Hello,

We run family restaurants and supply others. Waiting staff are short, and guests like a bit of theatre. We want a food delivery robot in the figure of a waitress that carries dishes from the kitchen to the table. It follows the 30 mm magnetic tape already on our floors and reads 125 kHz tags at the tables. We expect to sell 300 a year.

It carries 15 kg on two levels, shared equally. Each level needs a flat area of 400 x 240 mm, with room for 200 mm glasses on the lower one. Seated guests should reach both, so keep them between 600 and 1,100 mm high. Our aisles allow 620 mm of width, 780 mm of length and a turn on the spot within 1,050 mm. Height is at most 1,650 mm. Two people lift it into a van, so at most 70 kg.

It should travel at 0.5 m/s, notice people in its way, and stop within 150 mm of starting to brake. On ramps it may go slower. Floors are level tile, sometimes freshly mopped, with ramps of 1 in 12 and 3 mm metal strips. Rooms are at 5 to 35 °C. If the power fails, it must stand still on a ramp, yet one person must be able to push it away with 50 N.

Our service stock is 24 V. We want 10 hours between charges at a mean draw of 40 W. It charges indoors, so any battery gas must be vented to EN 62485-2.

The cost to build should stay under 2,800 euros. The maker is a general equipment builder with machining, sheet metal, welding and finishing in house. It has regular suppliers for castings, forgings, extrusions, plastic and rubber mouldings, printed parts, springs, timber and electronics.

Regards,
Purchasing

## Design

**What the dining room asks of the wheels**

I estimate 58 kg empty, so 73 kg and 716 N loaded. Four cases set the drive and the battery:

- Ramp of 1 in 12: 716 × 0.083 = 60 N.
- Stop from 0.5 m/s in 100 mm: 1.25 m/s², or 73 × 1.25 = 91 N.
- A 3 mm strip under 50 mm casters, with 300 N on the front pair: 300 × 11.9/22 = 162 N.
- Ten hours at 40 W: 400 Wh.

The dishes stand well ahead of the wheels, so the robot wants to pitch forward when it brakes. That decides where the heavy things go.

**Layout: turn short, don't nod**

| Choice | Taken | Alternative, and why it loses |
|---|---|---|
| Steering | Two driven wheels 400 mm apart, turning about the axle's middle; the rack's lower front corner sweeps a circle of 940 mm | One steered wheel in front and a fixed axle at y = 220: the same corner sweeps about 1,330 mm |
| Floor contact | Sprung drive wheels between four casters | Rigid wheels hang 208 × 202/410/12 = 8.5 mm in the air at the foot of a ramp |
| Battery place | Over the rear casters, 173 mm behind the axle | Over the axle, 19.4 kg moves the loaded centre of mass 46 mm forward; the braking at which the rear casters lift falls by about 1.0 m/s², below what a stop needs |
| Battery type | Two sealed lead-acid blocks, 24 V, 32 Ah | Lithium costs more, and 12 kg less at the back takes some 41 N m off the moment that holds the rear casters down |
| What carries the trays | A steel frame inside the figure | The shells would carry 54 N m in 4 mm plastic that creeps and moves with temperature |

With the batteries at the back, I estimate that the loaded rear casters lift at 1.9 m/s², or 1.6 with the dishes at the trays' front.

The trays overhang the front casters by 233 mm, so somebody who hangs on the front edge could tip the robot. Two aluminium feet of 26 x 8 mm therefore run from the base plate to under that edge, and catch the robot after 6°. They end 25 mm off the floor, since a ramp's foot and a strip take 233/12 + 3 = 22 mm. With 200 N on its tip, a foot sees 200 × 198/277 = 143 MPa, under the 190 MPa yield.

**Drive units that keep their grip**

Each 127 mm wheel sits on the shaft of a 60 W gear motor with a 30:1 gearhead. At 100 rpm it runs at 0.66 m/s. The ramp needs 60 × 0.0635/2 = 1.9 N m a wheel against 4 rated. The strip needs 5.1 N m against 8 peak.

The wheel plate slides on two 12 mm posts in polymer bushes. Each post carries a spring of 2.2 N/mm, compressed by 25 mm to 54 N. With the unit's own weight, each wheel presses on the floor with 140 N. The pair takes 280 N of the 569 N empty weight, so the casters stay down. With assumed friction values, grip is 280 × 0.8 = 224 N dry and 280 × 0.4 = 112 N wet. Travel is 10 mm each way, against the 8.5 mm of a ramp's foot.

A spring-applied brake of 0.08 N m on each motor gives 2 × 0.08 × 30/0.0635 = 76 N at the floor, enough for the ramp. A held button releases both brakes straight from the battery.

**From trays to floor through a waitress's arms**

Dishes and rack weigh about 200 N, 268 mm ahead of the mast: 54 N m. The 40 x 40 x 2 mast has a section modulus of about 3,500 mm³, so it sees 15 MPa. It ends in a shoulder beam, from which a bent 25 x 3 steel tube runs through each arm. At the shoulder, with its screw holes cut out, the tube keeps about 5,000 mm⁴: 27,000 × 12.5/5,000 = 68 MPa, well under the 235 MPa yield.

Stainless hand plates join the tubes to the rack. Skirt, torso and arms stay clear of this frame, nominally by 4 mm at the palms and under the head. Between plastic and steel, 20 °C over 1,190 mm makes about 1.4 mm.

The trays' rims are at 974 and 624 mm. Their flat floors are about 449 x 273 mm. The tray screws stand 430 mm apart; at 390 mm their heads, 2.2 mm high, would stand among the dishes. Between the hands, about 290 mm apart, 304 mm stay free above the lower floor, and under the hands about 220 mm. With the lower rim at 694 mm it would be 150 mm there, too little for a 200 mm glass. The skirt draws in behind the lower tray and clears it by about 5 mm.

**Materials and processes for 300 a year**

The cost aim rules out injection tools for shells up to 850 mm tall. Rotomoulding needs only a simple mould for each, and in return wants even walls, soft curves and openings trimmed afterwards. Most PVC for it is soft, so the moulder must confirm a rigid grade.

| Pieces | Material | Process |
|---|---|---|
| Skirt, torso, arms, head | PVC, 3.5 to 4 mm | rotomoulded, trimmed, painted |
| Hatch, trays | ABS | thermoformed; trays with 3° of draft |
| Visor | acrylic | thermoformed |
| Base plate, mast deck, caster deck, drive plates | aluminium 6061-T6 | cut flat, drilled, tapped |
| Top deck, front feet, tape sensor brackets, battery clips | aluminium 5052-H32 | cut; bent where needed |
| Pillars | aluminium 6061-T6 hexagon | turned and tapped |
| Mast, beam, arm supports | mild steel S235 | sawn, bent, welded, powder coated |
| Battery deck, wheel plates | mild steel S235 | cut, zinc plated; wheel plates bent |
| Rack frames, hand plates | stainless 304 | sawn or cut, welded, polished |
| Posts | hardened shaft steel | cut, tapped, flats milled |
| Spring retainers | acetal | turned |
| Controller, junction and lamp boards | FR4 | placed and soldered |

Flat plates on pillars need no dedicated tools, and hole positions can change between batches.

**Bought parts, senses and wiring**

Gear motors, wheels, casters, drivers, batteries and switches are catalogue parts. Magnetic sensors at the front and rear read the tape. The tag reader stands in an open notch, so no metal ring surrounds its coil. Tags that come with the robot mark ramps and strips. They lie 600 mm ahead, on both sides, since the reader runs 224 + 172 = 396 mm behind the front casters and slowing to 0.2 m/s takes another 84 mm. On ramps the controller allows 0.2 m/s, and after a stop at a strip it backs off 200 mm and takes a run at 0.3 m/s. Three ultrasonic sensors look forward, three back, and two hang under the upper tray.

Battery current passes a 20 A fuse, a 16 A breaker and the main switch, then splits into logic and drive. The stop button opens the drive relay and drops the brakes. Leads climb the mast to a junction board behind the touch screen and branch to the head, the arms, the screen and the start and stop buttons; the brake release button has leads of its own. Motor leads have slack for the suspension.

**Building it and getting back in**

1. Fit sensors, pillars and front feet to the base plate, then the caster decks, mast and top deck.
2. Lower the skirt over the mast.
3. Spring each drive unit on the bench, set it to 140 N on a scale with washers, and insert it from below on four screws.
4. Slide in the batteries; fit torso, beam, arms and head.
5. Bolt on the rack, then fit the upper tray, screen and hatch.

Batteries and fuses are reached through the hatch, and the neck screws behind the screen. Drive units and casters come out from below.

**Check against the brief**

| Target | Result | Verdict |
|---|---|---|
| 15 kg on two levels | 7.5 kg each; frame at 68 MPa, or 204 of 235 with a factor of 3 for the notch at the holes | met at rest; jolts over strips to be tested fully loaded |
| Flat area of 400 x 240 mm | 449 x 273 mm, with 430 - 7.6 = 422 mm free between the screw heads | met |
| 200 mm glasses on the lower level | 304 mm between the hands, about 220 mm under them | met |
| Levels 600 to 1,100 mm high | rims at 624 and 974 mm, the lower floor at 610 | met |
| 620 wide, 780 long, 1,650 high | 551 over the switches, 694, 1,500 mm | met |
| Turn within 1,050 mm | 940 mm | met |
| 70 kg | 58 kg estimated | met |
| 0.5 m/s | 0.66 m/s | met |
| Stop in 150 mm, level | 100 mm; 91 N of 112 N wet grip; 0.5²/(2 × 76/73) = 120 mm on the spring brakes alone | met dry; to be tested on wet tile |
| Climb a ramp of 1 in 12 | 1.9 of 4 N m a wheel; 60 N of about 83 N wet grip at the foot, where the springs relax by 8.5 mm | met dry; to be tested on wet tile |
| Stop in 150 mm, down a ramp | from the 0.2 m/s allowed there, about 42 mm with 3 N m a wheel from the drivers; 0.2²/(2 × 16/73) = 91 mm on the spring brakes alone, gear friction left out, where 0.3 m/s would take about 205 mm | met by the sum; to be tested on a wet ramp and with the weakest brakes, since 7 N less makes it 162 mm |
| Notice people | eight ultrasonic sensors | to be tested |
| 3 mm strip, dry | 162 N of 224 N, at a friction of 0.8 | met at that friction; to be tested on the customer's tile |
| 3 mm strip, wet, from rest | 162 N against 112 N, so it backs off and takes a run: 0.3 m/s brings 3.3 J, the blow on the strip leaves 3.3 × (22/25)² = 2.6 J, and the lift takes 0.9 | missed without the run; met with it by the sum, to be tested on wet tile |
| Stand on a ramp without power | 76 N from the brakes and about 83 N of wet grip at the foot, against 60 N | met dry; to be tested on wet tile |
| Push with 50 N | about 30 N estimated on the level | to be tested on the level; missed up a ramp, which alone takes 60 N, over a strip from rest, which takes 162 N, and with a dead battery; the button needs a small battery of its own, and the buyer must say whether two may push uphill and whether a run at a strip will do |
| 24 V, 10 hours at 40 W | 400 of 768 Wh; the mean draw needs measuring | to be tested |
| EN 62485-2 | 18 vents of 6 mm, 5.1 cm² against 4.3 | met for the vent area; missed for the distance from the batteries to sparking contacts, 28.8 × ∛6 × ∛8 × ∛32 = 332 mm for blocks of six cells: main switch, breaker and charging socket must move or be walled off |
| 5 to 35 °C | shell gaps exceed the movement: 1.4 of 4 mm under the head, and 1.1 from heat + 1.3 from the payload = 2.4 of 3.7 mm at the palms' narrowest | met for the shells; the batteries' capacity at 5 °C is to be measured |
| Tape and tags | matching sensors fitted | to be tested |
| 2,800 euros | served by lead-acid batteries, rotomoulded shells, flat plates and catalogue drives | not costed; needs a priced parts list with suppliers' quotes and shop hours before release |

These weak spots remain. The spring brakes may reach 1.6 m/s², which leaves no margin with every dish at the front; the robot may then nod by 6° onto its front feet, and dishes may slide. The front casters must stand about 20 mm further forward, which adds some 0.3 m/s². From a tilt of 10/172, or about 3°, the drive wheels hang off the floor and can't brake until it falls back, also when somebody hangs on the trays; with the casters moved, they need 192 × 25/211 = 23 mm of downward travel, so higher tabs on the wheel plates, and longer posts and springs. A firm push at the shoulder rocks it on its springs, and 569 × 0.15/1.11 = 77 N tips it; all four casters must stand 250 mm from the middle under a wider hem, which stays within 620 mm and takes 569 × 0.25/1.11 = 128 N; a push test must show whether that is enough. A 5 mm sill would need 225 N, which is all that the tyres grip on a dry floor. With a dead battery, the brakes release only with the charger plugged in.

Not yet in the model below, and holding up its release: the wider casters, with the front pair further forward, for which hem, base plate and caster decks must be laid out anew; the drive wheels' longer travel; the contacts near the batteries, whose new places or walls and leads must be worked out; and the release battery, with its size, place and charging.

design.py (build123d, millimetres) builds the pieces and their assembly, and ends with product, the parts list, where each made piece names the folder of its shop programs. Part 1 of 3:

FILE: design.py
"""Tape-guided waitress robot. It faces -y, +x is its left hand, and the origin lies under the middle of the drive axle."""

import functools
import math

from build123d import *


# ================================================================ sizes: skin
# They are rigid PVC, which takes up no water. They stand on the base plate, and head and rack on the mast.
# From 0 to 40 C the two move 1.5 each way at the collar and 1.1 at the palms, which the payload lowers by 1.3; the gaps are 4 and 3.7
WALL = 4  # skirt and torso
THIN_WALL = 3.5  # head and arms
HEM_Z, WAIST_Z, WAIST_INSIDE_R = 30, 880, 3
# Rows: height, the two sides, front, widest line, back, fullness of front and back (2 is an ellipse), taper to the front
SKIRT = [
    (22, -246, 246, -213, -14, 260, 3.7, 3.2, 0),
    (40, -263, 263, -231, -14, 275, 3.7, 3.2, 0),
    (66, -271, 271, -245, -14, 281, 3.6, 3.2, 0),
    (105, -270, 270, -253, -14, 284, 3.4, 3.0, 0),
    (170, -257, 257, -254, -14, 285, 3.3, 2.85, 0),
    (250, -241, 241, -241, -10, 281, 3.5, 2.7, 0),
    (365, -215, 215, -208, -4, 249, 3.7, 2.4, 0),
    (500, -186, 186, -158, 3, 204, 3.6, 2.3, 0),
    (590, -167, 167, -96, 7, 177, 3.4, 2.35, 0),  # drawn in behind the lower tray
    (650, -154, 154, -88, 10, 160, 3.2, 2.4, 0),
    (760, -129, 129, -73, 15, 129, 2.9, 2.4, 0),
    (830, -105, 105, -57, 18, 103, 2.7, 2.5, 0),
    (880, -90, 90, -48, 20, 92, 2.6, 2.6, 0),
    (890, -89, 89, -47, 20, 91, 2.6, 2.6, 0),
]
TORSO = [
    (870, -89, 89, -47, 20, 91, 2.6, 2.6, 0),
    (880, -90, 90, -48, 20, 92, 2.6, 2.6, 0),
    (920, -98, 98, -53, 20, 98, 3.2, 3.0, 0.12),
    (960, -112, 112, -63, 20, 106, 4.4, 3.6, 0.24),
    (1000, -128, 128, -80, 20, 110, 5.6, 4.0, 0.32),
    (1040, -140, 140, -96, 20, 112, 6.0, 4.0, 0.35),
    (1068, -144, 144, -101, 20, 112, 6.0, 4.0, 0.35),
    (1100, -146, 146, -89, 20, 112, 5.6, 4.0, 0.32),
    (1145, -151, 151, -63, 20, 108, 3.8, 3.4, 0.24),
    (1175, -154, 154, -44, 20, 95, 2.5, 2.4, 0.12),
    (1192, -139, 139, -32, 20, 85, 2.0, 2.0, 0.04),
    (1201, -93, 93, -22, 22, 77, 2.0, 2.0, 0),
    (1210, -52, 52, -6, 25, 62, 2.0, 2.0, 0),
    (1213, -22, 22, 11, 27, 43, 2.0, 2.0, 0),
]
SHOULDER_X = 133  # flat where each arm meets the torso
BACK_Y = 100  # flat for the screen and the buttons
# The left arm as if it hung straight; below the elbow it is bent forward, so that its front becomes the palm
ARM_Y, FOREARM_Z, ELBOW_R = 20, 855, 38
ARM = [
    (572, 170, 197, -1, 7, 19, 2.6, 2.2, 0),
    (578, 161, 206, -2.3, 7, 28, 3.4, 2.2, 0),
    (590, 154, 213, -3, 8, 35, 4.5, 2.4, 0),
    (620, 149, 216, -3, 9, 37, 5.0, 2.6, 0),
    (665, 148, 213, -3, 10, 37, 5.0, 2.6, 0),
    (705, 148, 209, -4.5, 13, 39, 3.5, 2.4, 0),
    (765, 143, 207, -10, 18, 47, 2.4, 2.2, 0),
    (833, 138, 207, -13, 20, 54, 2.2, 2.2, 0),
    (900, 138, 207, -13, 20, 54, 2.2, 2.2, 0),
    (965, 137, 207, -15, 20, 56, 2.2, 2.2, 0),
    (1015, 132, 207, -19, 20, 60, 2.3, 2.3, 0),
    (1070, 116, 207, -26, 20, 70, 2.5, 2.5, 0),
    (1125, 96, 207, -29, 20, 77, 2.6, 2.6, 0),
    (1158, 84, 204, -23, 20, 72, 2.5, 2.5, 0),
    (1178, 82, 192, -12, 20, 59, 2.3, 2.3, 0),
    (1189, 86, 166, -1, 20, 45, 2.1, 2.1, 0),
    (1194, 104, 130, 12, 20, 29, 2.0, 2.0, 0),
]
ELBOW_X, SPIGOT_D, SPIGOT_WALL, SPIGOT_L, SPIGOT_PROUD = 172.5, 57, 1.5, 7, 3  # the sleeves meet in a mitre at the elbow, on a spigot
ELBOW_BORE = SPIGOT_D + 0.3
NECK_Y, HEAD_Z, HEAD_R, HEAD_HALF_HEIGHT = 18, 1364, 131, 136
CHIN_Z, CHIN_R, CHIN_ANGLE = 1226, 53, 58  # the head flares into the neck below this latitude
VISOR_Y, VISOR_WALL, FACE_OPENING = -48, 2.6, 208
FACE_MASK, FACE_MASK_T, BOND = (222, 230.5), 3, 0.15
# Visor and mask lift off together with a suction cup: four magnets of 20 N stand in holes of the head like dowels, on steel keepers
MAGNET, MAGNET_SPREAD, MAGNET_HOLE, LUG_R, KEEPER = (10, 4), (130, 146), 11, 11, (18, 2)
FACE_GAP = MAGNET[1] - THIN_WALL  # takes up the scatter of the head's wall, so that the magnets always touch
# The collar is bonded into the torso; the neck stands free inside it, so that frame and shell needn't line up
COLLAR_D, COLLAR_HEIGHT, COLLAR_WALL = 100, 44, 3
COLLAR_GAP, NECK_RING_BORE = 4, 84  # a ring of soft, open foam under the chin closes the gap and gives with it
NECK_HOLE = COLLAR_D + 0.4
NECK_BORE, NECK_BORE_Y, NECK_SCREW_SPREAD = 20, -6, (30, 22)  # the cables' way into the head and the screws round it, from the neck's axis
GRILLE = [(0, 0), *((r * math.cos(math.radians(a)), r * math.sin(math.radians(a))) for r, step in ((10, 60), (20, 30)) for a in range(0, 360, step))]  # back of the head
GRILLE_D = 4.5
CROWN_VENT_LATITUDE, CROWN_VENT_TURNS = 60, (-40, -20, 0, 20, 40)  # behind the crown
PORT_Z, PORT_PITCH, PORT_D, SENSOR_D, SENSOR_L, SENSOR_NUT = 363, 118, 20.5, 20, 22, (24, 4)
LAMP_Y, LAMP_Z, LAMP_D, LENS_T, LENS_PROUD = -14, 192, 127, 15, 5
LENS_RIM, LENS_RECESS, LENS_EDGE_R, LAMP_HOLE = 10, 3, 2, LAMP_D + 0.3
LAMP_BOARD_D, LAMP_SCREW_PITCH, LAMP_GAP, LAMP_SOCKET_Y = 100, 84, 8, 40
HATCH_OPENING = [(143, 65), (143, 255), (100, 520)]  # one half; the batteries slide straight out through it
HATCH, HATCH_Z, HATCH_EDGE_Y = (326, 490), 295, 158  # the cover laps the opening by at least 15; its upper sides are sawn on one plane
HATCH_R, HATCH_WALL, HATCH_GAP = 20, 3, 0.2
HATCH_SCREWS = [(s * x, z) for x, z in ((153, 130), (117, 478)) for s in (-1, 1)]
HATCH_VENTS, HATCH_VENT_D = [(12 * k, z) for z in (490, 502) for k in range(-4, 5)], 6  # 5.1 cm2, where EN 62485-2 asks 4.3 for these batteries
REAR_PORT_PITCH = 90  # three sensors in the hatch watch the way back
SOCKET_AT, SOCKET_D, MAIN_SWITCH_AT, MAIN_SWITCH_D = (182, 300), 16, (-182, 300), 22
HEM_OPENING, HEM_OPENING_R = [(120, -202), (223, -122), (223, 122), (128, 254)], 20  # one half
HEM_SCALLOP_Z = 48  # the casters swing out under the hem, in scallops of its underside
HEM_SCREWS = [(s * x, y, s * turn) for s in (1, -1) for x, y, turn in ((208, -150, 42), (237, -14, 90), (205, 162, -55))]
WAIST_Y, WAIST_BORE, WAIST_SCREW_R, WAIST_SCREW_ANGLES = 17, 73, 43, (90, 210, 330)
SHOULDER_BORE, SHOULDER_PLUG_D = 64, 16
SCREEN_Z, SCREEN_OPENING, SCREEN_SCREWS = 1078, (170, 104), (186, 80)
STOP_AT, STOP_D, START_AT, START_D = (0, 975), 22.3, (50, 975), 16  # 22.3 is the panel hole of IEC 60947-5-1
RELEASE_AT, RELEASE_L = (-50, 975), 32  # the brake release button, in a hole like the start button's
PALM_Z, PALM_DEPTH, PALM_GAP = 878, 40, 4  # the hand plate stands clear of the palm
PALM_SCREW_YS, PALM_HOLE, HAND_CABLE_AT, HAND_CABLE_HOLE = (-245, -185), 20, (-215, 862), 8
NUT_PLATE = (30, 12, 6)  # bonded into the skirt
LARGE_WASHER = (22, 6.6, 2)  # DIN 440, on the wheels' hubs and under the screws at the waist

# ================================================================ sizes: chassis
PLATE_T = 6
BASE_Z = HEM_Z - PLATE_T
BASE_OUTLINE, BASE_R = [(150, -212), (226, -172), (249, -90), (249, 100), (208, 202), (140, 258)], 80  # one half; it stays inside the hem
# The casters stand in the corners of the hem, and the batteries over the rear pair, against the trays' overhang.
# A stop is 1.25 m/s2. With 15 kg aboard the rear casters stay down to 1.9, or 1.6 with the dishes at the trays' front; empty and backing, the front ones to 1.8.
# Loaded, the front pair bears 300 N and takes 160 N to climb a 3 mm strip; the tyres grip with 220 N on a dry floor and 110 on a wet one
CASTER_X, FRONT_CASTER_Y, REAR_CASTER_Y = 150, -190, 220
CASTER_HEIGHT, CASTER_D, CASTER_TRAIL, CASTER_HOLES, CASTER_PLATE_T, CASTER_WELL = 66, 50, 18, 38, 2.5, 92
FRONT_PILLARS = [(-140, -127), (-88, -186), (88, -186), (140, -127)]  # under the caster deck
REAR_PILLARS = [(-132, 134), (-88, 220), (88, 220), (132, 134)]  # under the battery deck
CASTER_DECK = [(112, -198), (124, -216), (176, -216), (176, -150), (156, -112), (122, -112), (85, -148)]  # one half
BATTERY_DECK = [(30, 68), (30, 96), (136, 96), (164, 133), (164, 180), (176, 194), (176, 246)]
PILLAR_AF, TAP_DEPTH, SHORT_TAP_DEPTH = 16, 15, 12  # hexagon bar, which a spanner holds
MAST_DECK_Z, MAST_DECK_T, TOP_DECK_T = 182, 8, 4
MAST_DECK = [(120, -110), (120, 64)]
TOP_DECK = [(120, -125), (175, -50), (175, 80), (120, 125)]
LOWER_PILLARS = [(-65, -85), (65, -85), (-110, 54), (110, 54)]
UPPER_PILLARS = [(-105, -97), (105, -97), (-105, 27), (105, 27)]
# Two feet reach under the trays' front edge and keep the robot from tipping over it. Each hangs on two pillars, and passes between caster and tape sensor
FRONT_FOOT_PILLARS = [*LOWER_PILLARS[:2], *FRONT_PILLARS[1:3]]
FRONT_FOOT_W, FRONT_FOOT_T, FRONT_FOOT_L, FRONT_FOOT_Z = 26, 8, 326, 25  # length from the rear screw; a ramp's foot and a strip take 22 under the tip
FRONT_FOOT_STEP = (148, 172)  # it rises in front of the hem
FRONT_FOOT_PITCH = math.dist(*FRONT_FOOT_PILLARS[1::2])
FRONT_FOOT_TURN = math.degrees(math.asin((FRONT_FOOT_PILLARS[3][0] - FRONT_FOOT_PILLARS[1][0]) / FRONT_FOOT_PITCH))
MAST_HOLE = 80
PILLAR_L = MAST_DECK_Z - HEM_Z
TOP_DECK_Z = MAST_DECK_Z + MAST_DECK_T + PILLAR_L
BATTERY, BATTERY_Y, BATTERY_Z = (267, 77, 170), 173, CASTER_HEIGHT + PLATE_T  # two blocks of the size 6-EVF-32
BATTERY_YS = [BATTERY_Y + s * BATTERY[1] / 2 for s in (-1, 1)]
BRACKET_T, BEND_R = 3, 3
STRAP_X, STRAP_W, STRAP_T, BUCKLE, BUCKLE_Z = 48, 25, 1.5, (32, 8, 40), 190  # the straps draw the blocks down and against the front clip, whatever their size
CLIP_W, CLIP_FOOT, CLIP_H, CLIP_SCREWS, CLIP_PLAY = 50, 28, 26, [(18, -15), (18, 15)], 2  # the side clips leave room for blocks 4 over size
TAPE_SENSOR, TAPE_SENSOR_Y, TAPE_SENSOR_Z, TAPE_SCREW_PITCH, TAPE_FOOT_SCREW = (92, 18, 34), 142, 20, 50, 18
TAPE_GLAND, TAPE_LEAD_Z, TAPE_NOTCH_W, TAPE_NOTCH_Z = (8, 6), 48, 20, 38  # the lead leaves through a notch in the bracket, open at the top for its plug
TAPE_WINDOW, TAPE_WINDOW_Y = (96, 28), 140  # a sensor comes out from below with its bracket
# The tag reader stands on a plastic carrier, in a notch that is open to the edge, so that no ring of metal lies round its coil
TAG_READER, TAG_READER_Y, TAG_NOTCH, TAG_CARRIER, TAG_CARRIER_SCREW_X = (70, 44, 16), 224, (112, 88), (156, 32, 4), 68
# Units on the decks: length, width, height, place, turn; each has an ear with a screw at both ends
DRIVER, DRIVER_PLACES = (72, 55, 28), [(143, 20, 90), (-143, 20, -90)]
CONVERTER, CONVERTER_PLACE = (44, 40, 20), (-70, 18, 90)
VOICE, VOICE_PLACE = (44, 40, 16), (70, 18, 90)
RADIO, RADIO_PLACE = (36, 24, 12), (92, -50, 90)
EAR, EAR_T = 10, 2
RAIL_Y, RAIL_L, RAIL_SCREW_PITCH = 90, 210, 194  # top-hat rail 35 x 7.5 of IEC 60715
RAIL_XS = {"charge fuse": 84, "fuse": 57, "breaker": 30, "relay": 3, "terminals": -40, "logic fuse": -84}
WAYS, WAY_PITCH = 9, 6  # of the terminal block
CONTROLLER, CONTROLLER_Y, CONTROLLER_SCREWS, STANDOFF_L, PCB_T = (140, 90), -76, (132, 82), 12, 1.6
SOCKETS = {  # middle of each socket on the controller board; the leads of skirt and hatch go to the rear row, which is nearest the hatch
    "right brake": (-54, -37), "right driver": (-37, -37), "front tape": (-19, -37), "tag": (-2, -37), "rear tape": (15, -37), "left driver": (34, -37), "left brake": (52, -37),
    "supply": (-53, 37), "relay": (-40, 37), "hatch": (-23, 37), "loom": (6, 37), "apron": (31, 37), "right lamp": (46, 37), "left lamp": (55, 37),
    "voice": (56, 12), "radio": (56, -2), "release": (59, -13),
}

# ================================================================ sizes: drive unit, along the axle
# Each unit is built and sprung on its own plate, and goes in from below on four screws. The wheel sits on the gearhead's shaft, which is rated for 450 N across it
WHEEL_D, WHEEL_W, WHEEL_X, HUB_X, HUB_END_X = 127, 32, 200, 182, 208
AXLE_Z, TRAVEL = WHEEL_D / 2, 10  # the foot and the crest of a ramp of 1 in 12 take 8.5
SHAFT_D, SHAFT_END_X, SHAFT_SHOULDER_D = 15, 207, 19
KEY, KEY_X, KEYWAY_DEPTH = (5, 5, 18), 195, 3  # DIN 6885 A
GEARHEAD_X, GEARHEAD_SQUARE, GEARHEAD_L, GEARHEAD_OFFSET, GEARHEAD_HOLES, GEARHEAD_PILOT = 172, 80, 42, 15, 66.5, (34, 5)
MOTOR_L, BRAKE_D, BRAKE_L = 57, 60, 28
TAB_Z0, TAB_Z1, TAB_L, TAB_W = 37, 123, 35, 30
POST_X, POST_Y, POST_D = 192, 84, 12  # a little inboard of the tread's middle, nearly in the wheel's plane, so that the bushes don't cock
POST_FLATS, POST_FLATS_L, POST_FLATS_AT = 10, 12, 55  # for a spanner, between the bushes' ways
BUSH_D, BUSH_L, BUSH_FLANGE_D, BUSH_FLANGE_T = 14, 5.4, 20, 1
BUSH_LIP_D, BUSH_LIP_T, BUSH_SLIT, BUSH_SLIT_ANGLE = 14.8, 1.2, 3, 30  # each bush clips into its tab, which then lies between flange and lip
BUMP_D, BUMP_T = 22, 2
RETAINER_D, RETAINER_FLANGE_D, RETAINER_FLANGE_T, RETAINER_RECESS = 19.5, 26, 3, (15.5, 4)  # the recess clears the lip of the bush
SPRING_D, SPRING_WIRE, SPRING_COILS, SPRING_FREE, SPRING_L = 25, 2, 6, 63, 38  # 2.2 N/mm, 54 N as fitted: with its own weight each wheel bears 140 N, and 105 at the foot of a ramp
PRELOAD_WASHER = (12, 6.4, 1.6)  # each unit is set to 140 N on a scale, with none, one or two on top of each post: 7 N a step
SPRING_Z = TAB_Z1  # it stands on the wheel plate
GUARD, GUARD_X, GUARD_Z = (40, 196, 3), 198, SPRING_Z + SPRING_L + RETAINER_FLANGE_T  # ties the tops of the posts, and takes the springs
POST_L, RETAINER_L = GUARD_Z - PRELOAD_WASHER[2] - BASE_Z, GUARD_Z - SPRING_Z - TRAVEL
DRIVE_PLATE, DRIVE_PLATE_X, DRIVE_PLATE_SCREWS, WHEEL_WINDOW = (66, 240), 196, (38, 224), (38, 120)
DRIVE_WELL, DRIVE_WELL_X, MOTOR_WELL, MOTOR_WELL_X = (54, 206), 194, (140, 88), 110  # the unit's way through the base plate

# ================================================================ sizes: frame in the body
MAST_Y, MAST, MAST_WALL, TUBE_R = 15, 40, 2, 4
FOOT, FOOT_T, FOOT_Y, FOOT_HOLES = 100, 8, -5, 80
CAP_D, CAP_T, BEAM_SCREW_X = 68, 8, 9  # the threads lie inside the mast, clear of its weld
DOWEL, DOWEL_X, DOWEL_HOLE = (6, 12), 27, 6.2  # two pins in the cap clock the beam within 0.2 degree, and bear 300 N m in its lower wall
BEAM_Y, BEAM_Z, BEAM_L, BEAM_WALL, BEAM_R = 20, 1110, 388, 3, 5
MAST_Z0, MAST_Z1 = MAST_DECK_Z + MAST_DECK_T + FOOT_T, BEAM_Z - MAST / 2 - CAP_T
SUPPORT_X, SUPPORT_Z, SUPPORT_D, SUPPORT_WALL, SUPPORT_R, SUPPORT_TOP, SUPPORT_TIP_Y, SOCKET_BORE = 176, 859, 25, 3, 50, 1134, -255, 25.5
# Each arm support lies in a shallow seat in the beam's front wall. Its sleeve's nose stands in a drilled cone inside it, and clamps wall on wall
SOCKET_Y, SEAT_DEPTH, SEAT_ANGLE = MAST_Y + (SOCKET_BORE - SUPPORT_D) / 2, 21.5, 118
BEAM_SLEEVE = (12, 8.5, MAST - BEAM_WALL)  # goes through one wall of the beam and stands on the other, so that each screw clamps solid steel
BOSS_D, BOSS_L = 12, 26
NECK_W, NECK_T, NECK_FRONT_Y, NECK_Z0, NECK_BEAM_SPREAD = 44, 5, -8, 1092, (28, 16)  # the neck bracket is screwed on through the screen's opening
DISPLAY, DISPLAY_Y, DISPLAY_Z = (152, 76, 16), -44, 1380  # 32 x 16 dots at a pitch of 4.75
DISPLAY_SCREW_PITCH, DISPLAY_SCREW_DROP, DISPLAY_EAR = 164, 18, 12  # in ears behind the face mask
DISPLAY_BRACKET_W, DISPLAY_FOOT = 40, (62, 72)
SPEAKER_D, SPEAKER_CONE_D, SPEAKER_DEPTH, GASKET_T, GASKET_Y = 57, 48, 20, 4, 143.5  # bonded behind the grille
JUNCTION, JUNCTION_Z, JUNCTION_SPREAD = (90, 52), 1053, (26, 42)  # a board on the mast, behind the screen
JUNCTION_SOCKETS = {  # as seen from behind
    "left arm": (-33, 17), "speaker": (0, 17), "right arm": (33, 17),
    "screen": (-34, 3), "eyes": (-16, 3), "voice": (14, 3), "start": (34, 3),
    "stop": (-34, -11), "loom": (0, -11), "power": (33, -13),
}

# ================================================================ sizes: rack
RACK_Y, RACK_X = -253, 247  # middle of the trays, middle of a side frame
TRAY, TRAY_R, TRAY_TOPS, TRAY_WALL, TRAY_DEPTH, TRAY_RIM, TRAY_SLOPE, TRAY_DRAFT = (480, 304, 28), 17, (974, 624), 2.5, 13.5, 6.5, 30, 3
TRAY_EDGE_R, TRAY_SCREWS = 3.5, (430, 184)  # the heads stand outside the 400 x 240 for the dishes
GRIP_RIBS, GRIP_PITCH, GRIP_RIB = 19, 23, (4, 256, 0.5)  # low non-slip ribs run from front to back on each floor
BAND_H, BAND_T, BAND_DROP = 24, 0.8, 0.5
BAR, BAR_WIDE, BAR_WALL, BAR_R = 10, 15, 1.5, 2
UPRIGHT_CAP_T = 1.5
BEARER, BEARER_L = 15, 450
CROSS_BAR_ZS = [top - TRAY_DEPTH - TRAY_WALL - BEARER - BAR / 2 for top in TRAY_TOPS]
UPRIGHT_LEAN = 7
HAND_PLATE, HAND_PLATE_Y, HAND_PLATE_Z = (102, 136, 5), -239, PALM_Z + PALM_GAP
PALM_SLOT = 13  # sets the rack clear of the skirt
PALM_BOLT_L = 55  # the front screw of each palm goes right through the hand, and has a lock nut
HAND_RAIL_Z, MID_RAIL_Z = HAND_PLATE_Z + HAND_PLATE[2] + BAR / 2, 803
SWITCH_BOX, SWITCH_Y, SWITCH_Z, SWITCH_PLATE_T, SWITCH_SCREW_PITCH, SWITCH_GLASS_T = (70, 84, 20), -304, 846, 2, 44, 1.5
TRAY_SENSOR_X, TRAY_SENSOR_Y, TRAY_SENSOR_Z, TRAY_SENSOR_FACE, TRAY_SENSOR_T = 92, -399, 929, 28, 1.5

CLEAR = {3: 3.4, 4: 4.5, 5: 5.5, 6: 6.6, 8: 9}  # clearance holes of ISO 273
PITCH = {3: 0.5, 4: 0.7, 5: 0.8, 6: 1, 8: 1.25}
BASE = (Align.CENTER, Align.CENTER, Align.MIN)
TOP = (Align.CENTER, Align.CENTER, Align.MAX)


# ================================================================ skin
def between(rows, step):
    """Rows at even steps, on curves that pass through the given ones and never overshoot them."""
    spans = [math.hypot(b[0] - a[0], max(abs(v - u) for u, v in zip(a[1:6], b[1:6]))) for a, b in zip(rows, rows[1:])]
    rates = [[(v - u) / h for u, v in zip(a, b)] for a, b, h in zip(rows, rows[1:], spans)]
    slopes = [rates[0], *([2 * p * q / (p + q) if p * q > 0 else 0 for p, q in zip(a, b)] for a, b in zip(rates, rates[1:])), rates[-1]]
    count, out = round(sum(spans) / step), []
    for i in range(count + 1):
        s, k = i * sum(spans) / count, 0
        while k < len(spans) - 1 and s > spans[k]:
            s, k = s - spans[k], k + 1
        t, h = s / spans[k], spans[k]
        out.append([(1 + 2 * t) * (1 - t) ** 2 * a + t * (1 - t) ** 2 * h * p + t * t * (3 - 2 * t) * b + t * t * (t - 1) * h * q for a, b, p, q in zip(rows[k], rows[k + 1], slopes[k], slopes[k + 1])])
    return out


def ring(row, count):
    """Points round one section, starting at the back."""
    z, left, right, front, mid, back, full_front, full_back, taper = row
    points = []
    for k in range(count):
        u, v = -math.sin(k * math.tau / count), math.cos(k * math.tau / count)
        full = full_back if v > 0 else full_front
        r = (abs(u) ** full + abs(v) ** full) ** (-1 / full)
        half = (right - left) / 2 * (1 - taper * max(-v * r, 0) ** 2)
        points.append(Vector((left + right) / 2 + half * u * r, mid + v * r * (back - mid if v > 0 else mid - front), z))
    return points


def lofted(rings, wall):
    """The smooth solid through the rings; with a wall, the room inside it."""
    if wall:
        last = len(rings) - 1
        ways = {i: s * (rings[i][1] - rings[i][0]).cross(rings[i][2] - rings[i][1]).normalized() for i, s in ((0, 1), (last, -1))}
        ends = [(i, way, rings[i][0].dot(way)) for i, way in ways.items()]
        rings = [[p - wall * (r[(j + 1) % len(r)] - r[j - 1]).cross(rings[min(i + 1, last)][j] - rings[max(i - 1, 0)][j]).normalized() for j, p in enumerate(r)] for i, r in enumerate(rings)]
        for i, way, level in ends:  # the end rings stay flat, one wall further in
            rings[i] = [p + way * (level + wall - p.dot(way)) for p in rings[i]]
    return Solid.make_loft([Wire([Edge.make_spline(r, periodic=True, parameters=list(range(len(r) + 1)))]) for r in rings])


def at_elbow(p):
    """Bends a point of the straight arm round the elbow."""
    top = FOREARM_Z + ELBOW_R
    turn = min(max((top - p.Z) / ELBOW_R, 0), math.pi / 2)
    r, on = ELBOW_R + p.Y - ARM_Y, top - p.Z - turn * ELBOW_R
    return Vector(p.X, ARM_Y - ELBOW_R + r * math.cos(turn) - on * math.sin(turn), top - r * math.sin(turn) - on * math.cos(turn))


MITRE = Plane((ELBOW_X, ARM_Y - ELBOW_R * (1 - math.sqrt(0.5)), FOREARM_Z + ELBOW_R * (1 - math.sqrt(0.5))), x_dir=(1, 0, 0), z_dir=(0, 1, 1))


@functools.cache
def skirt_loft(wall=0):
    return lofted([ring(row, 40) for row in between(SKIRT, 20)], wall)


@functools.cache
def arm_rings():
    return [[at_elbow(p) for p in ring(row, 24)] for row in between(ARM, 10)]


@functools.cache
def skirt_body(wall=0):
    with BuildPart() as body:
        add(skirt_loft(wall))
        split(bisect_by=Plane.XY.offset(HEM_Z + wall))
        split(bisect_by=Plane.XY.offset(WAIST_Z - wall), keep=Keep.BOTTOM)
        if wall:
            fillet(body.faces().filter_by(GeomType.PLANE).sort_by(Axis.Z)[-1].edges(), WAIST_INSIDE_R)
    return body.part


@functools.cache
def torso_body(wall=0):
    with BuildPart() as body:
        add(lofted([ring(row, 56) for row in between(TORSO, 12)], wall))
        split(bisect_by=Plane.XY.offset(WAIST_Z + wall))
        split(bisect_by=Plane.YZ.offset(SHOULDER_X - wall), keep=Keep.BOTTOM)
        split(bisect_by=Plane.YZ.offset(wall - SHOULDER_X))
        split(bisect_by=Plane.XZ.offset(wall - BACK_Y))
    return body.part


@functools.cache
def arm_body(wall=0):
    return lofted(arm_rings(), wall)


@functools.cache
def upper_arm_body(wall=0):
    with BuildPart() as body:
        add(arm_body(wall))
        split(bisect_by=MITRE.offset(wall))
        split(bisect_by=Plane.YZ.offset(SHOULDER_X + wall))
    return body.part


@functools.cache
def forearm_body(wall=0):
    with BuildPart() as body:
        add(arm_body(wall))
        split(bisect_by=MITRE.offset(-wall), keep=Keep.BOTTOM)
    return body.part


@functools.cache
def egg(wall=0):
    """Head and visor as one shape, about the middle of the head."""
    a, b, angle = HEAD_R - wall, HEAD_HALF_HEIGHT - wall, math.radians(CHIN_ANGLE)
    floor = CHIN_Z - HEAD_Z + wall
    with BuildPart() as body:
        with BuildSketch(Plane.XZ):
            with BuildLine():
                crown = EllipticalCenterArc((0, 0), a, b, -CHIN_ANGLE, arc_size=90 + CHIN_ANGLE)
                chin = (a * math.cos(angle), -b * math.sin(angle))
                TangentArc(chin, (CHIN_R - 0.7 * wall, floor), tangent=(-a * math.sin(angle), -b * math.cos(angle)))
                Polyline((CHIN_R - 0.7 * wall, floor), (0, floor), (0, b))
            make_face()
        revolve(axis=Axis.Z)
    return body.part.rotate(Axis.Z, 90)


FACE = Plane.XZ.offset(NECK_Y - VISOR_Y)  # where the visor meets the head, from the head's middle


@functools.cache
def head_body(wall=0):
    with BuildPart() as body:
        add(egg(wall))
        split(bisect_by=FACE.offset(-wall), keep=Keep.BOTTOM)
    return body.part


def on_skin(body, through, way):
    """The plane that touches a body where a ray leaves it; its z points outward, its x lies level."""
    point, normal = max(body.find_intersection_points(Axis(through, way)), key=lambda hit: hit[0].dot(Vector(way)))
    normal = normal if normal.dot(Vector(way)) > 0 else -normal
    return Plane(point, x_dir=Vector(0, 0, 1).cross(normal), z_dir=normal)


@functools.cache
def skirt_places():
    """Where the fittings sit on the skirt."""
    back = lambda x, z, wall=0: on_skin(skirt_loft(wall), (x, 0, z), (0, 1, 0))
    return {
        "ports": [on_skin(skirt_loft(), (k * PORT_PITCH, 0, PORT_Z), (0, -1, 0)) for k in (-1, 0, 1)],
        "lamps": [on_skin(skirt_loft(), (0, LAMP_Y, LAMP_Z), (s, 0, 0)) for s in (1, -1)],
        "hatch": [back(*at) for at in HATCH_SCREWS],
        "vents": [back(*at) for at in HATCH_VENTS],
        "rear ports": [back(k * REAR_PORT_PITCH, PORT_Z, -HATCH_WALL - HATCH_GAP) for k in (-1, 0, 1)],
        "socket": back(*SOCKET_AT),
        "switch": back(*MAIN_SWITCH_AT),
    }


@functools.cache
def plug_place():
    """The access hole in the back of the left shoulder."""
    return Plane(on_skin(upper_arm_body(), (SUPPORT_X, 0, BEAM_Z), (0, 1, 0)).origin, x_dir=(-1, 0, 0), z_dir=(0, 1, 0))


def both_halves(half):
    """A symmetric outline from its half at +x."""
    return [*half, *((-x, y) for x, y in reversed(half))]


def grid(width, height, x=0, y=0):
    return [(x + i * width / 2, y + j * height / 2) for j in (-1, 1) for i in (-1, 1)]


def ears(unit, place):
    """The two screws of a unit that stands at (x, y, turn)."""
    x, y, turn = place
    reach = (unit[0] + EAR) / 2
    return [(x + s * reach * math.cos(math.radians(turn)), y + s * reach * math.sin(math.radians(turn))) for s in (-1, 1)]


WAIST_SCREWS = [(WAIST_SCREW_R * math.cos(math.radians(a)), WAIST_Y + WAIST_SCREW_R * math.sin(math.radians(a)), a + 90) for a in WAIST_SCREW_ANGLES]
BACK = Plane((0, BACK_Y, 0), x_dir=(-1, 0, 0), z_dir=(0, 1, 0))  # the torso's flat, seen from behind
INSERT_D = 5
NECK_SCREWS, MAGNETS = grid(*NECK_SCREW_SPREAD, y=NECK_BORE_Y), grid(*MAGNET_SPREAD)
CROWN_VENTS = [Rot(0, 0, turn) * Rot(CROWN_VENT_LATITUDE - 90, 0, 0) * Pos(0, 0, HEAD_HALF_HEIGHT - THIN_WALL) for turn in CROWN_VENT_TURNS]
CASTERS = [(s * CASTER_X, y) for y in (FRONT_CASTER_Y, REAR_CASTER_Y) for s in (1, -1)]


def rounded_outline(points, radius):
    with BuildSketch(mode=Mode.PRIVATE) as outline:
        Polygon(*points, align=None)
        fillet(outline.vertices(), radius)
    return outline.sketch


def bore(places, diameter, depth):
    """Cuts a hole through a wall at each place, depth to both sides."""
    with Locations(*places):
        Cylinder(diameter / 2, 2 * depth, mode=Mode.SUBTRACT)


def hem_opening():
    return rounded_outline(both_halves(HEM_OPENING), HEM_OPENING_R)


def hatch_opening():
    return rounded_outline(both_halves(HATCH_OPENING), HATCH_R)


def make_skirt():
    places = skirt_places()
    with BuildPart() as skirt:
        add(skirt_body())
        add(skirt_body(WALL), mode=Mode.SUBTRACT)
        with BuildSketch(Plane.XY.offset(HEM_Z - 1)):
            add(hem_opening())
        extrude(amount=2 * WALL, mode=Mode.SUBTRACT)
        with BuildSketch(BACK):
            add(hatch_opening())
        extrude(amount=200, mode=Mode.SUBTRACT)
        bore(CASTERS, CASTER_WELL, HEM_SCALLOP_Z)
        bore([(x, y, HEM_Z) for x, y, _ in HEM_SCREWS] + [(x, y, WAIST_Z) for x, y, _ in WAIST_SCREWS], CLEAR[6], WALL + 1)
        bore([(0, WAIST_Y, WAIST_Z)], WAIST_BORE, WALL + 1)
        bore(places["ports"], PORT_D, 10)
        bore(places["lamps"], LAMP_HOLE, 20)
        bore(places["hatch"], INSERT_D, 10)
        bore([places["socket"]], SOCKET_D, 10)
        bore([places["switch"]], MAIN_SWITCH_D, 10)
    return skirt.part


def make_hatch():
    places = skirt_places()
    with BuildPart() as hatch:
        with BuildSketch(BACK.offset(HATCH_EDGE_Y - BACK_Y)):
            with Locations((0, HATCH_Z)):
                Rectangle(*HATCH)
        extrude(amount=200)
        add(skirt_loft(-HATCH_WALL - HATCH_GAP), mode=Mode.INTERSECT)
        add(skirt_loft(-HATCH_GAP), mode=Mode.SUBTRACT)
        bore(places["hatch"], CLEAR[5], 10)
        bore(places["vents"], HATCH_VENT_D, 10)
        bore(places["rear ports"], PORT_D, 10)
    return hatch.part


def make_torso():
    with BuildPart() as torso:
        add(torso_body())
        add(torso_body(WALL), mode=Mode.SUBTRACT)
        with BuildSketch(BACK.offset(1)):
            with Locations((0, SCREEN_Z)):
                RectangleRounded(*SCREEN_OPENING, 5)
        extrude(amount=-2 * WALL, mode=Mode.SUBTRACT)
        bore([BACK * Pos(at) for at in grid(*SCREEN_SCREWS, y=SCREEN_Z)], INSERT_D, WALL + 1)
        bore([BACK * Pos(STOP_AT)], STOP_D, WALL + 1)
        bore([BACK * Pos(START_AT), BACK * Pos(RELEASE_AT)], START_D, WALL + 1)
        bore([(0, WAIST_Y, WAIST_Z)], WAIST_BORE, WALL + 1)
        bore([(x, y, WAIST_Z) for x, y, _ in WAIST_SCREWS], CLEAR[6], WALL + 1)
        bore([(0, NECK_Y, CHIN_Z)], NECK_HOLE, COLLAR_HEIGHT + 10)
        bore([Plane.YZ.offset(s * SHOULDER_X) * Pos(BEAM_Y, BEAM_Z) for s in (1, -1)], SHOULDER_BORE, WALL + 1)
    return torso.part


@functools.cache
def make_left_upper_arm():
    with BuildPart() as arm:
        add(upper_arm_body())
        add(upper_arm_body(THIN_WALL), mode=Mode.SUBTRACT)
        bore([Plane.YZ.offset(SHOULDER_X) * Pos(BEAM_Y, BEAM_Z)], SHOULDER_BORE, THIN_WALL + 0.5)
        bore([MITRE], ELBOW_BORE, THIN_WALL + 0.5)
        bore([plug_place()], SHOULDER_PLUG_D, 14)
    return arm.part


def make_right_upper_arm():
    with BuildPart() as arm:
        add(make_left_upper_arm().mirror(Plane.YZ))
    return arm.part


@functools.cache
def make_left_forearm():
    with BuildPart() as arm:
        add(forearm_body())
        add(forearm_body(THIN_WALL), mode=Mode.SUBTRACT)
        bore([MITRE], ELBOW_BORE, THIN_WALL + 0.5)
        bore([(SUPPORT_X, y, PALM_Z) for y in PALM_SCREW_YS], PALM_HOLE, 12)
        bore([(SUPPORT_X, PALM_SCREW_YS[0], PALM_Z - PALM_DEPTH)], PALM_HOLE, 12)
        bore([Plane.YZ.offset(RACK_X) * Pos(HAND_CABLE_AT)], HAND_CABLE_HOLE, 50)
    return arm.part


def make_right_forearm():
    with BuildPart() as arm:
        add(make_left_forearm().mirror(Plane.YZ))
    return arm.part


def make_elbow_spigot():
    return tube(SPIGOT_D, SPIGOT_D - 2 * SPIGOT_WALL, SPIGOT_L)


def face_opening():
    """Round, with a lug for each magnet."""
    with BuildSketch(mode=Mode.PRIVATE) as opening:
        Circle(FACE_OPENING / 2)
        holes(MAGNETS, 2 * LUG_R)
        fillet([corner for corner in opening.vertices() if min(abs(corner.X), abs(corner.Y)) > LUG_R and math.hypot(corner.X, corner.Y) > FACE_OPENING / 2 - 0.1], 4)
    return opening.sketch


def make_head():
    with BuildPart() as head:
        add(head_body())
        add(head_body(THIN_WALL), mode=Mode.SUBTRACT)
        with BuildSketch(FACE.offset(1)):
            add(face_opening())
        extrude(amount=-THIN_WALL - 2, mode=Mode.SUBTRACT)
        bore([FACE * Pos(at) for at in MAGNETS], MAGNET_HOLE, THIN_WALL + 1)
        bore([(0, NECK_BORE_Y, CHIN_Z - HEAD_Z)], NECK_BORE, THIN_WALL + 1)
        bore([(x, y, CHIN_Z - HEAD_Z) for x, y in NECK_SCREWS], CLEAR[5], THIN_WALL + 1)
        bore([Plane.XZ.offset(-HEAD_R) * Pos(at) for at in GRILLE], GRILLE_D, 10)
        bore(CROWN_VENTS, GRILLE_D, 8)
    return head.part


def make_visor():
    with BuildPart() as visor:
        add(egg())
        add(egg(VISOR_WALL), mode=Mode.SUBTRACT)
        split(bisect_by=FACE.offset(FACE_GAP + FACE_MASK_T + BOND))
    return visor.part


def make_face_mask():
    """Carries the visor and hides the inside of the head; the eyes shine through its window."""
    with BuildPart() as mask:
        with BuildSketch():
            Ellipse(FACE_MASK[0] / 2, FACE_MASK[1] / 2)
            with Locations((0, DISPLAY_Z - HEAD_Z)):
                RectangleRounded(DISPLAY[0] + 2, DISPLAY[1] + 2, 2, mode=Mode.SUBTRACT)
        extrude(amount=FACE_MASK_T)
    return mask.part


def make_magnet_keeper():
    with BuildPart() as keeper:
        Cylinder(KEEPER[0] / 2, KEEPER[1], align=BASE)
    return keeper.part


def make_collar():
    return tube(COLLAR_D, COLLAR_D - 2 * COLLAR_WALL, COLLAR_HEIGHT)


def make_neck_ring():
    return tube(COLLAR_D, NECK_RING_BORE, COLLAR_GAP)


LAMP_SCREWS = [(-LAMP_SCREW_PITCH / 2, 0), (LAMP_SCREW_PITCH / 2, 0)]
LENS_THREAD = 7.5


def make_lamp_lens():
    with BuildPart() as lens:
        Cylinder(LAMP_D / 2, LENS_T, align=BASE)
        fillet(lens.edges().sort_by(Axis.Z)[-1], LENS_EDGE_R)
        with Locations((0, 0, LENS_T)):
            Cylinder(LAMP_D / 2 - LENS_RIM, LENS_RECESS, align=TOP, mode=Mode.SUBTRACT)
        fillet(lens.faces().filter_by(Plane.XY).sort_by(Axis.Z)[1].edges(), LENS_EDGE_R)
        tapped([Plane.YX * Pos(y, x) for x, y in LAMP_SCREWS], 3, LENS_THREAD)
    return lens.part


def make_lamp_board():
    with BuildPart() as board:
        Cylinder(LAMP_BOARD_D / 2, PCB_T, align=BASE)
        bore(LAMP_SCREWS, 3.2, PCB_T)
    return board.part


# ================================================================ plates of the chassis
# Four have a table of tapped holes: their places, by the size of the screw
def turned(points):
    return [(-x, -y) for x, y in points]


CASTER_SCREWS = [at for caster in CASTERS for at in grid(CASTER_HOLES, CASTER_HOLES, *caster)]
LOW_PILLARS = FRONT_PILLARS + REAR_PILLARS
DRIVE_SCREWS = grid(*DRIVE_PLATE_SCREWS, x=DRIVE_PLATE_X)
TAPE_BRACKET_Y = TAPE_SENSOR_Y - TAPE_SENSOR[1] / 2
TAPE_FOOT_SCREWS = grid(TAPE_SCREW_PITCH, 2 * (TAPE_BRACKET_Y - TAPE_FOOT_SCREW))
TAG_SCREWS, CARRIER_SCREWS = ears(TAG_READER, (0, 0, 0)), [(s * TAG_CARRIER_SCREW_X, 0) for s in (-1, 1)]
CLIP_PLACES = [Location((0, BATTERY_Y - BATTERY[1], BATTERY_Z), (0, 0, -90)), *(Location((s * (BATTERY[0] / 2 + CLIP_PLAY), BATTERY_Y, BATTERY_Z), (0, 0, 90 - s * 90)) for s in (1, -1))]
CLIP_DECK_SCREWS = [tuple((place * Pos(at)).position)[:2] for place in CLIP_PLACES for at in CLIP_SCREWS]
FOOT_SCREWS = grid(FOOT_HOLES, FOOT_HOLES, y=FOOT_Y)
DRIVER_SCREWS = [at for place in DRIVER_PLACES for at in ears(DRIVER, place)]
MODULE_SCREWS = [*ears(CONVERTER, CONVERTER_PLACE), *ears(VOICE, VOICE_PLACE), *ears(RADIO, RADIO_PLACE)]
RAIL_SCREWS = [(s * RAIL_SCREW_PITCH / 2, RAIL_Y) for s in (-1, 1)]
CONTROLLER_HOLES = [*grid(*CONTROLLER_SCREWS), *((SOCKETS[name][0], math.copysign(27, SOCKETS[name][1])) for name in ("tag", "loom"))]  # two carry the middle sockets, and let the board fit one way only
STANDOFFS, STANDOFF_D = [(x, CONTROLLER_Y + y) for x, y in CONTROLLER_HOLES], 4.2
TAPPED = {
    "base plate": {5: DRIVE_SCREWS + turned(DRIVE_SCREWS) + TAPE_FOOT_SCREWS + [(x, TAG_READER_Y) for x, _ in CARRIER_SCREWS]},
    "caster deck": {5: CASTER_SCREWS[:8]},
    "battery deck": {5: CASTER_SCREWS[8:] + CLIP_DECK_SCREWS},
    "top deck": {4: MODULE_SCREWS + RAIL_SCREWS + DRIVER_SCREWS},
}
COUNTERSINK_D = 13.5  # for ISO 10642 M6


def holes(places, diameter):
    with Locations(*places):
        Circle(diameter / 2, mode=Mode.SUBTRACT)


def make_base_plate():
    rim = rounded_outline(both_halves(BASE_OUTLINE), BASE_R)
    with BuildPart() as plate:
        with BuildSketch() as outline:
            add(rim)
            with Locations(*((x, y + math.copysign(CASTER_WELL / 2, y)) for x, y in CASTERS)):  # the wells and the notch open to the edge
                SlotCenterToCenter(CASTER_WELL, CASTER_WELL, rotation=90, mode=Mode.SUBTRACT)
            with Locations((0, TAG_READER_Y)):
                RectangleRounded(*TAG_NOTCH, 4, mode=Mode.SUBTRACT)
            on_rim = [corner for corner in outline.vertices() if rim.wire().distance_to(corner) < 0.01]
            fillet([corner for corner in on_rim if min(corner.distance_to(old) for old in rim.vertices()) > 0.01], 3)
            for size, x in ((DRIVE_WELL, DRIVE_WELL_X), (MOTOR_WELL, MOTOR_WELL_X)):
                with Locations((x, 0), (-x, 0)):
                    RectangleRounded(*size, 4, mode=Mode.SUBTRACT)
            with Locations((0, TAPE_WINDOW_Y), (0, -TAPE_WINDOW_Y)):
                RectangleRounded(*TAPE_WINDOW, 3, mode=Mode.SUBTRACT)
            holes([at[:2] for at in HEM_SCREWS] + LOW_PILLARS + LOWER_PILLARS, CLEAR[6])
            holes(TAPPED["base plate"][5], 5)
        extrude(amount=PLATE_T)
    return plate.part


def make_drive_plate():
    with BuildPart() as plate:
        with BuildSketch():
            RectangleRounded(*DRIVE_PLATE, 6)
            with Locations((WHEEL_X - DRIVE_PLATE_X, 0)):
                RectangleRounded(*WHEEL_WINDOW, 4, mode=Mode.SUBTRACT)
            holes([(POST_X - DRIVE_PLATE_X, s * POST_Y) for s in (-1, 1)], CLEAR[6])
            holes(grid(*DRIVE_PLATE_SCREWS), CLEAR[5])
        extrude(amount=PLATE_T)
    return plate.part


def make_splash_guard():
    with BuildPart() as guard:
        with BuildSketch():
            RectangleRounded(*GUARD[:2], 6)
            holes([(POST_X - GUARD_X, s * POST_Y) for s in (-1, 1)], CLEAR[6])
        extrude(amount=GUARD[2])
    return guard.part


def make_tag_carrier():
    with BuildPart() as carrier:
        with BuildSketch():
            RectangleRounded(*TAG_CARRIER[:2], 6)
            holes(TAG_SCREWS, CLEAR[4])
            holes(CARRIER_SCREWS, CLEAR[5])
        extrude(amount=TAG_CARRIER[2])
    return carrier.part


def low_deck(half, pillars, name):
    with BuildPart() as deck:
        with BuildSketch():
            add(rounded_outline(both_halves(half), 6))
            holes(TAPPED[name][5], 5)
        extrude(amount=PLATE_T)
        with Locations(*((x, y, PLATE_T) for x, y in pillars)):
            CounterSinkHole(CLEAR[6] / 2, COUNTERSINK_D / 2, counter_sink_angle=90)
    return deck.part


def make_caster_deck():
    return low_deck(CASTER_DECK, FRONT_PILLARS, "caster deck")


def make_battery_deck():
    return low_deck(BATTERY_DECK, REAR_PILLARS, "battery deck")


def make_mast_deck():
    with BuildPart() as deck:
        with BuildSketch():
            add(rounded_outline(both_halves(MAST_DECK), 8))
            holes(LOWER_PILLARS + UPPER_PILLARS, CLEAR[6])
            holes(FOOT_SCREWS, CLEAR[8])
        extrude(amount=MAST_DECK_T)
    return deck.part


def make_top_deck():
    with BuildPart() as deck:
        with BuildSketch():
            add(rounded_outline(both_halves(TOP_DECK), 15))
            holes([(0, MAST_Y)], MAST_HOLE)
            holes(UPPER_PILLARS, CLEAR[6])
            holes(STANDOFFS, STANDOFF_D)
            holes(TAPPED["top deck"][4], 4)
        extrude(amount=TOP_DECK_T)
    return deck.part


def make_nut_plate():
    with BuildPart() as plate:
        with BuildSketch():
            RectangleRounded(*NUT_PLATE[:2], 3)
            holes([(0, 0)], 6)
        extrude(amount=NUT_PLATE[2])
    return plate.part


def tapped(places, size, depth):
    """Blind threads, drilled three pitches deeper."""
    with Locations(*places):
        Cylinder(size / 2, depth, align=TOP, mode=Mode.SUBTRACT)
        Cylinder((size - PITCH[size]) / 2, depth + 3 * PITCH[size], align=TOP, mode=Mode.SUBTRACT)


def pillar(length, depth):
    """A hexagon bar, tapped M6 at both ends."""
    with BuildPart() as bar:
        with BuildSketch():
            RegularPolygon(PILLAR_AF / 2, 6, major_radius=False)
        extrude(amount=length)
        tapped([Plane.XY.offset(length), Plane.YX], 6, depth)
    return bar.part


def make_short_pillar():
    return pillar(CASTER_HEIGHT - HEM_Z, SHORT_TAP_DEPTH)


def make_tall_pillar():
    return pillar(PILLAR_L, TAP_DEPTH)


# ================================================================ bent pieces
# Each is a line through the middle of the sheet in x and z, with its thickness and inner radius; the bends run along y
HALF_T = BRACKET_T / 2
BAND_HALF = (TRAY[0] / 2 + BAND_T / 2, TRAY[1] / 2 + BAND_T / 2)

BRACKET_FRONT = DISPLAY_Y + DISPLAY[2] + HALF_T - NECK_Y
HEAD_FLOOR_Z = CHIN_Z + THIN_WALL
NECK_BACK = BEAM_Y + (MAST + NECK_T) / 2 - NECK_Y
SENSOR_ARM = RACK_Y - TRAY_SCREWS[1] / 2 - BAR_WIDE / 2 - TRAY_SENSOR_Y
BENT = {
    "wheel plate": ([(TAB_L, TAB_Z0 + HALF_T - AXLE_Z), (HALF_T, TAB_Z0 + HALF_T - AXLE_Z), (HALF_T, TAB_Z1 - HALF_T - AXLE_Z), (TAB_L, TAB_Z1 - HALF_T - AXLE_Z)], BRACKET_T, BEND_R),
    "battery clip": ([(CLIP_FOOT, HALF_T), (HALF_T, HALF_T), (HALF_T, CLIP_H)], BRACKET_T, BEND_R),
    "front foot": ([(-12, FRONT_FOOT_T / 2), (FRONT_FOOT_STEP[0], FRONT_FOOT_T / 2), *((x, FRONT_FOOT_Z - BASE_Z + 1.5 * FRONT_FOOT_T) for x in (FRONT_FOOT_STEP[1], FRONT_FOOT_L))], FRONT_FOOT_T, FRONT_FOOT_T),
    "tape sensor bracket": ([(-TAPE_FOOT_SCREW - 8, HALF_T), (-HALF_T, HALF_T), (-HALF_T, 37)], BRACKET_T, BEND_R),
    "neck bracket": ([(NECK_BACK, NECK_Z0 - CHIN_Z), (NECK_BACK, -NECK_T / 2), (NECK_FRONT_Y - NECK_Y, -NECK_T / 2)], NECK_T, NECK_T),
    "display bracket": ([(BRACKET_FRONT, DISPLAY_Z - HEAD_FLOOR_Z), (BRACKET_FRONT, HALF_T), (0, HALF_T)], BRACKET_T, BEND_R),
    "tray sensor bracket": ([(-TRAY_SENSOR_FACE / 2, -TRAY_SENSOR_T / 2), (TRAY_SENSOR_FACE / 2 + 3, -TRAY_SENSOR_T / 2), (TRAY_SENSOR_FACE / 2 + 3, -SENSOR_ARM)], TRAY_SENSOR_T, TRAY_SENSOR_T),
    "tray band": ([(0.1, BAND_HALF[1]), (BAND_HALF[0], BAND_HALF[1]), (BAND_HALF[0], -BAND_HALF[1]), (-BAND_HALF[0], -BAND_HALF[1]), (-BAND_HALF[0], BAND_HALF[1]), (-0.1, BAND_HALF[1])], BAND_T, TRAY_R),
}


def bent_section(name):
    points, thickness, radius = BENT[name]
    with BuildSketch(Plane.XZ, mode=Mode.PRIVATE) as section:
        with BuildLine():
            FilletPolyline(*points, radius=radius + thickness / 2)
        trace(line_width=thickness)
    return section.sketch


GEARHEAD_SCREWS = grid(GEARHEAD_HOLES, GEARHEAD_HOLES, y=GEARHEAD_OFFSET)


def make_wheel_plate():
    web_w, height = 2 * POST_Y - TAB_W, TAB_Z1 - TAB_Z0
    with BuildPart() as plate:
        extrude(bent_section("wheel plate"), amount=POST_Y + TAB_W / 2, both=True)
        Box(3 * TAB_L, web_w, 3 * height, mode=Mode.SUBTRACT)
        with BuildSketch(Plane.YZ):  # between the tabs the web runs on flat, with a relief beside each bend
            with Locations((0, (TAB_Z0 + TAB_Z1) / 2 - AXLE_Z)):
                Rectangle(web_w, height - 2 * (BRACKET_T + BEND_R + 2))
                RectangleRounded(web_w - 2 * BRACKET_T, height + 4, 2)
        extrude(amount=BRACKET_T)
        bore([Plane.YZ], GEARHEAD_PILOT[0] + 0.3, 2 * BRACKET_T)
        bore([Plane.YZ * Pos(at) for at in GEARHEAD_SCREWS], CLEAR[5], 2 * BRACKET_T)
        bore([(POST_X - GEARHEAD_X, s * POST_Y) for s in (1, -1)], BUSH_D, height)
    return plate.part


def make_front_foot():  # from its rear screw, with x to the tip
    with BuildPart() as foot:
        extrude(bent_section("front foot"), amount=FRONT_FOOT_W / 2, both=True)
        fillet(foot.edges().filter_by(Axis.Z).sort_by(Axis.X)[-2:], 8)
        bore([(0, 0), (FRONT_FOOT_PITCH, 0)], CLEAR[6], 2 * FRONT_FOOT_T)
    return foot.part


def make_battery_clip():
    with BuildPart() as clip:
        extrude(bent_section("battery clip"), amount=CLIP_W / 2, both=True)
        bore(CLIP_SCREWS, CLEAR[5], 2 * BRACKET_T)
    return clip.part


TAPE_SCREW_Z, TAPE_BRACKET_Z = 47, BASE_Z - BRACKET_T


def make_tape_sensor_bracket():  # the slots set the sensor's height
    with BuildPart() as bracket:
        extrude(bent_section("tape sensor bracket"), amount=TAPE_SCREW_PITCH / 2 + 10, both=True)
        bore([(-TAPE_FOOT_SCREW, s * TAPE_SCREW_PITCH / 2) for s in (1, -1)], CLEAR[5], 2 * BRACKET_T)
        with BuildSketch(Plane.YZ):
            with Locations(*((s * TAPE_SCREW_PITCH / 2, TAPE_SCREW_Z - TAPE_BRACKET_Z) for s in (1, -1))):
                SlotOverall(12, CLEAR[4], rotation=90)
            with Locations((0, TAPE_NOTCH_Z - TAPE_BRACKET_Z)):
                RectangleRounded(TAPE_NOTCH_W, TAPE_SENSOR[2], 4, align=(Align.CENTER, Align.MIN))
        extrude(amount=-BRACKET_T, mode=Mode.SUBTRACT)
    return bracket.part


NECK_BEAM_SCREWS = grid(*NECK_BEAM_SPREAD)


def make_neck_bracket():  # about the middle of the chin, with x to the back
    with BuildPart() as bracket:
        extrude(bent_section("neck bracket"), amount=NECK_W / 2, both=True)
        bore([(NECK_BORE_Y, 0)], NECK_BORE, 2 * NECK_T)
        bore([(y, x) for x, y in NECK_SCREWS], CLEAR[5], 2 * NECK_T)
        bore([Plane.YZ.offset(NECK_BACK) * Pos(x, BEAM_Z - CHIN_Z + z) for x, z in NECK_BEAM_SCREWS], CLEAR[5], NECK_T)
    return bracket.part


DISPLAY_SCREWS = [(s * DISPLAY_SCREW_PITCH / 2, -DISPLAY_SCREW_DROP) for s in (-1, 1)]


def make_display_bracket():
    face = Plane(Plane.YZ.offset(BRACKET_FRONT) * Pos(0, DISPLAY_Z - HEAD_FLOOR_Z))
    with BuildPart() as bracket:
        extrude(bent_section("display bracket"), amount=DISPLAY_BRACKET_W / 2, both=True)
        with BuildSketch(face):  # arms out to the display's ears
            with Locations((0, -DISPLAY_SCREW_DROP)):
                SlotCenterToCenter(DISPLAY_SCREW_PITCH, DISPLAY_EAR)
        extrude(amount=HALF_T, both=True)
        with BuildSketch():  # the foot clamps the head's floor to the neck bracket
            RectangleRounded(*DISPLAY_FOOT, 8)
        extrude(amount=BRACKET_T)
        bore([(NECK_BORE_Y, 0)], NECK_BORE, 2 * BRACKET_T)
        bore([(y, x) for x, y in NECK_SCREWS], 5, 2 * BRACKET_T)
        bore([face * Pos(at) for at in DISPLAY_SCREWS], 3, BRACKET_T)
    return bracket.part


def make_tray_sensor_bracket():
    with BuildPart() as bracket:
        extrude(bent_section("tray sensor bracket"), amount=TRAY_SENSOR_FACE / 2, both=True)
        bore([(0, 0)], PORT_D, 2 * TRAY_SENSOR_T)
    return bracket.part


def make_tray_band():
    with BuildPart() as band:
        extrude(bent_section("tray band"), amount=BAND_H / 2, both=True)
    return band.part


# ================================================================ turned pieces of the drive unit
def tube(outside, inside, length):
    with BuildPart() as piece:
        Cylinder(outside / 2, length, align=BASE)
        Cylinder(inside / 2, length, align=BASE, mode=Mode.SUBTRACT)
    return piece.part


def make_post():
    """Ground shafting with a hard skin and a soft core. It is screwed down with the wheel plate on, which sets the pair parallel."""
    with BuildPart() as post:
        Cylinder(POST_D / 2, POST_L, align=BASE)
        chamfer(post.edges().filter_by(GeomType.CIRCLE), 0.5)
        tapped([Plane.XY.offset(POST_L), Plane.YX], 6, TAP_DEPTH)
        with Locations(*((0, s * (POST_FLATS + POST_D) / 2, POST_FLATS_AT) for s in (-1, 1))):
            Box(POST_D, POST_D, POST_FLATS_L, mode=Mode.SUBTRACT)
    return post.part


def make_retainer():
    with BuildPart() as retainer:
        Cylinder(RETAINER_FLANGE_D / 2, RETAINER_FLANGE_T, align=BASE)
        Cylinder(RETAINER_D / 2, RETAINER_L, align=BASE)
        chamfer(retainer.edges().sort_by(Axis.Z)[-1], 0.5)
        bore([(0, 0)], POST_D + 0.3, RETAINER_L)
        bore([(0, 0, RETAINER_L)], *RETAINER_RECESS)
    return retainer.part


def make_spring():
    return tube(SPRING_D, SPRING_D - 2 * SPRING_WIRE, SPRING_L)


def make_speaker_gasket():
    return tube(SPEAKER_D, SPEAKER_CONE_D, GASKET_T)


def make_bump_ring():
    return tube(BUMP_D, POST_D + 0.2, BUMP_T)


# ================================================================ frame in the body
def box_section(width, height, wall, radius):
    """A hollow section, for a length that runs along z."""
    with BuildSketch(mode=Mode.PRIVATE) as section:
        RectangleRounded(width, height, radius)
        RectangleRounded(width - 2 * wall, height - 2 * wall, radius - wall, mode=Mode.SUBTRACT)
    return section.sketch


JUNCTION_SCREWS = grid(*JUNCTION_SPREAD)
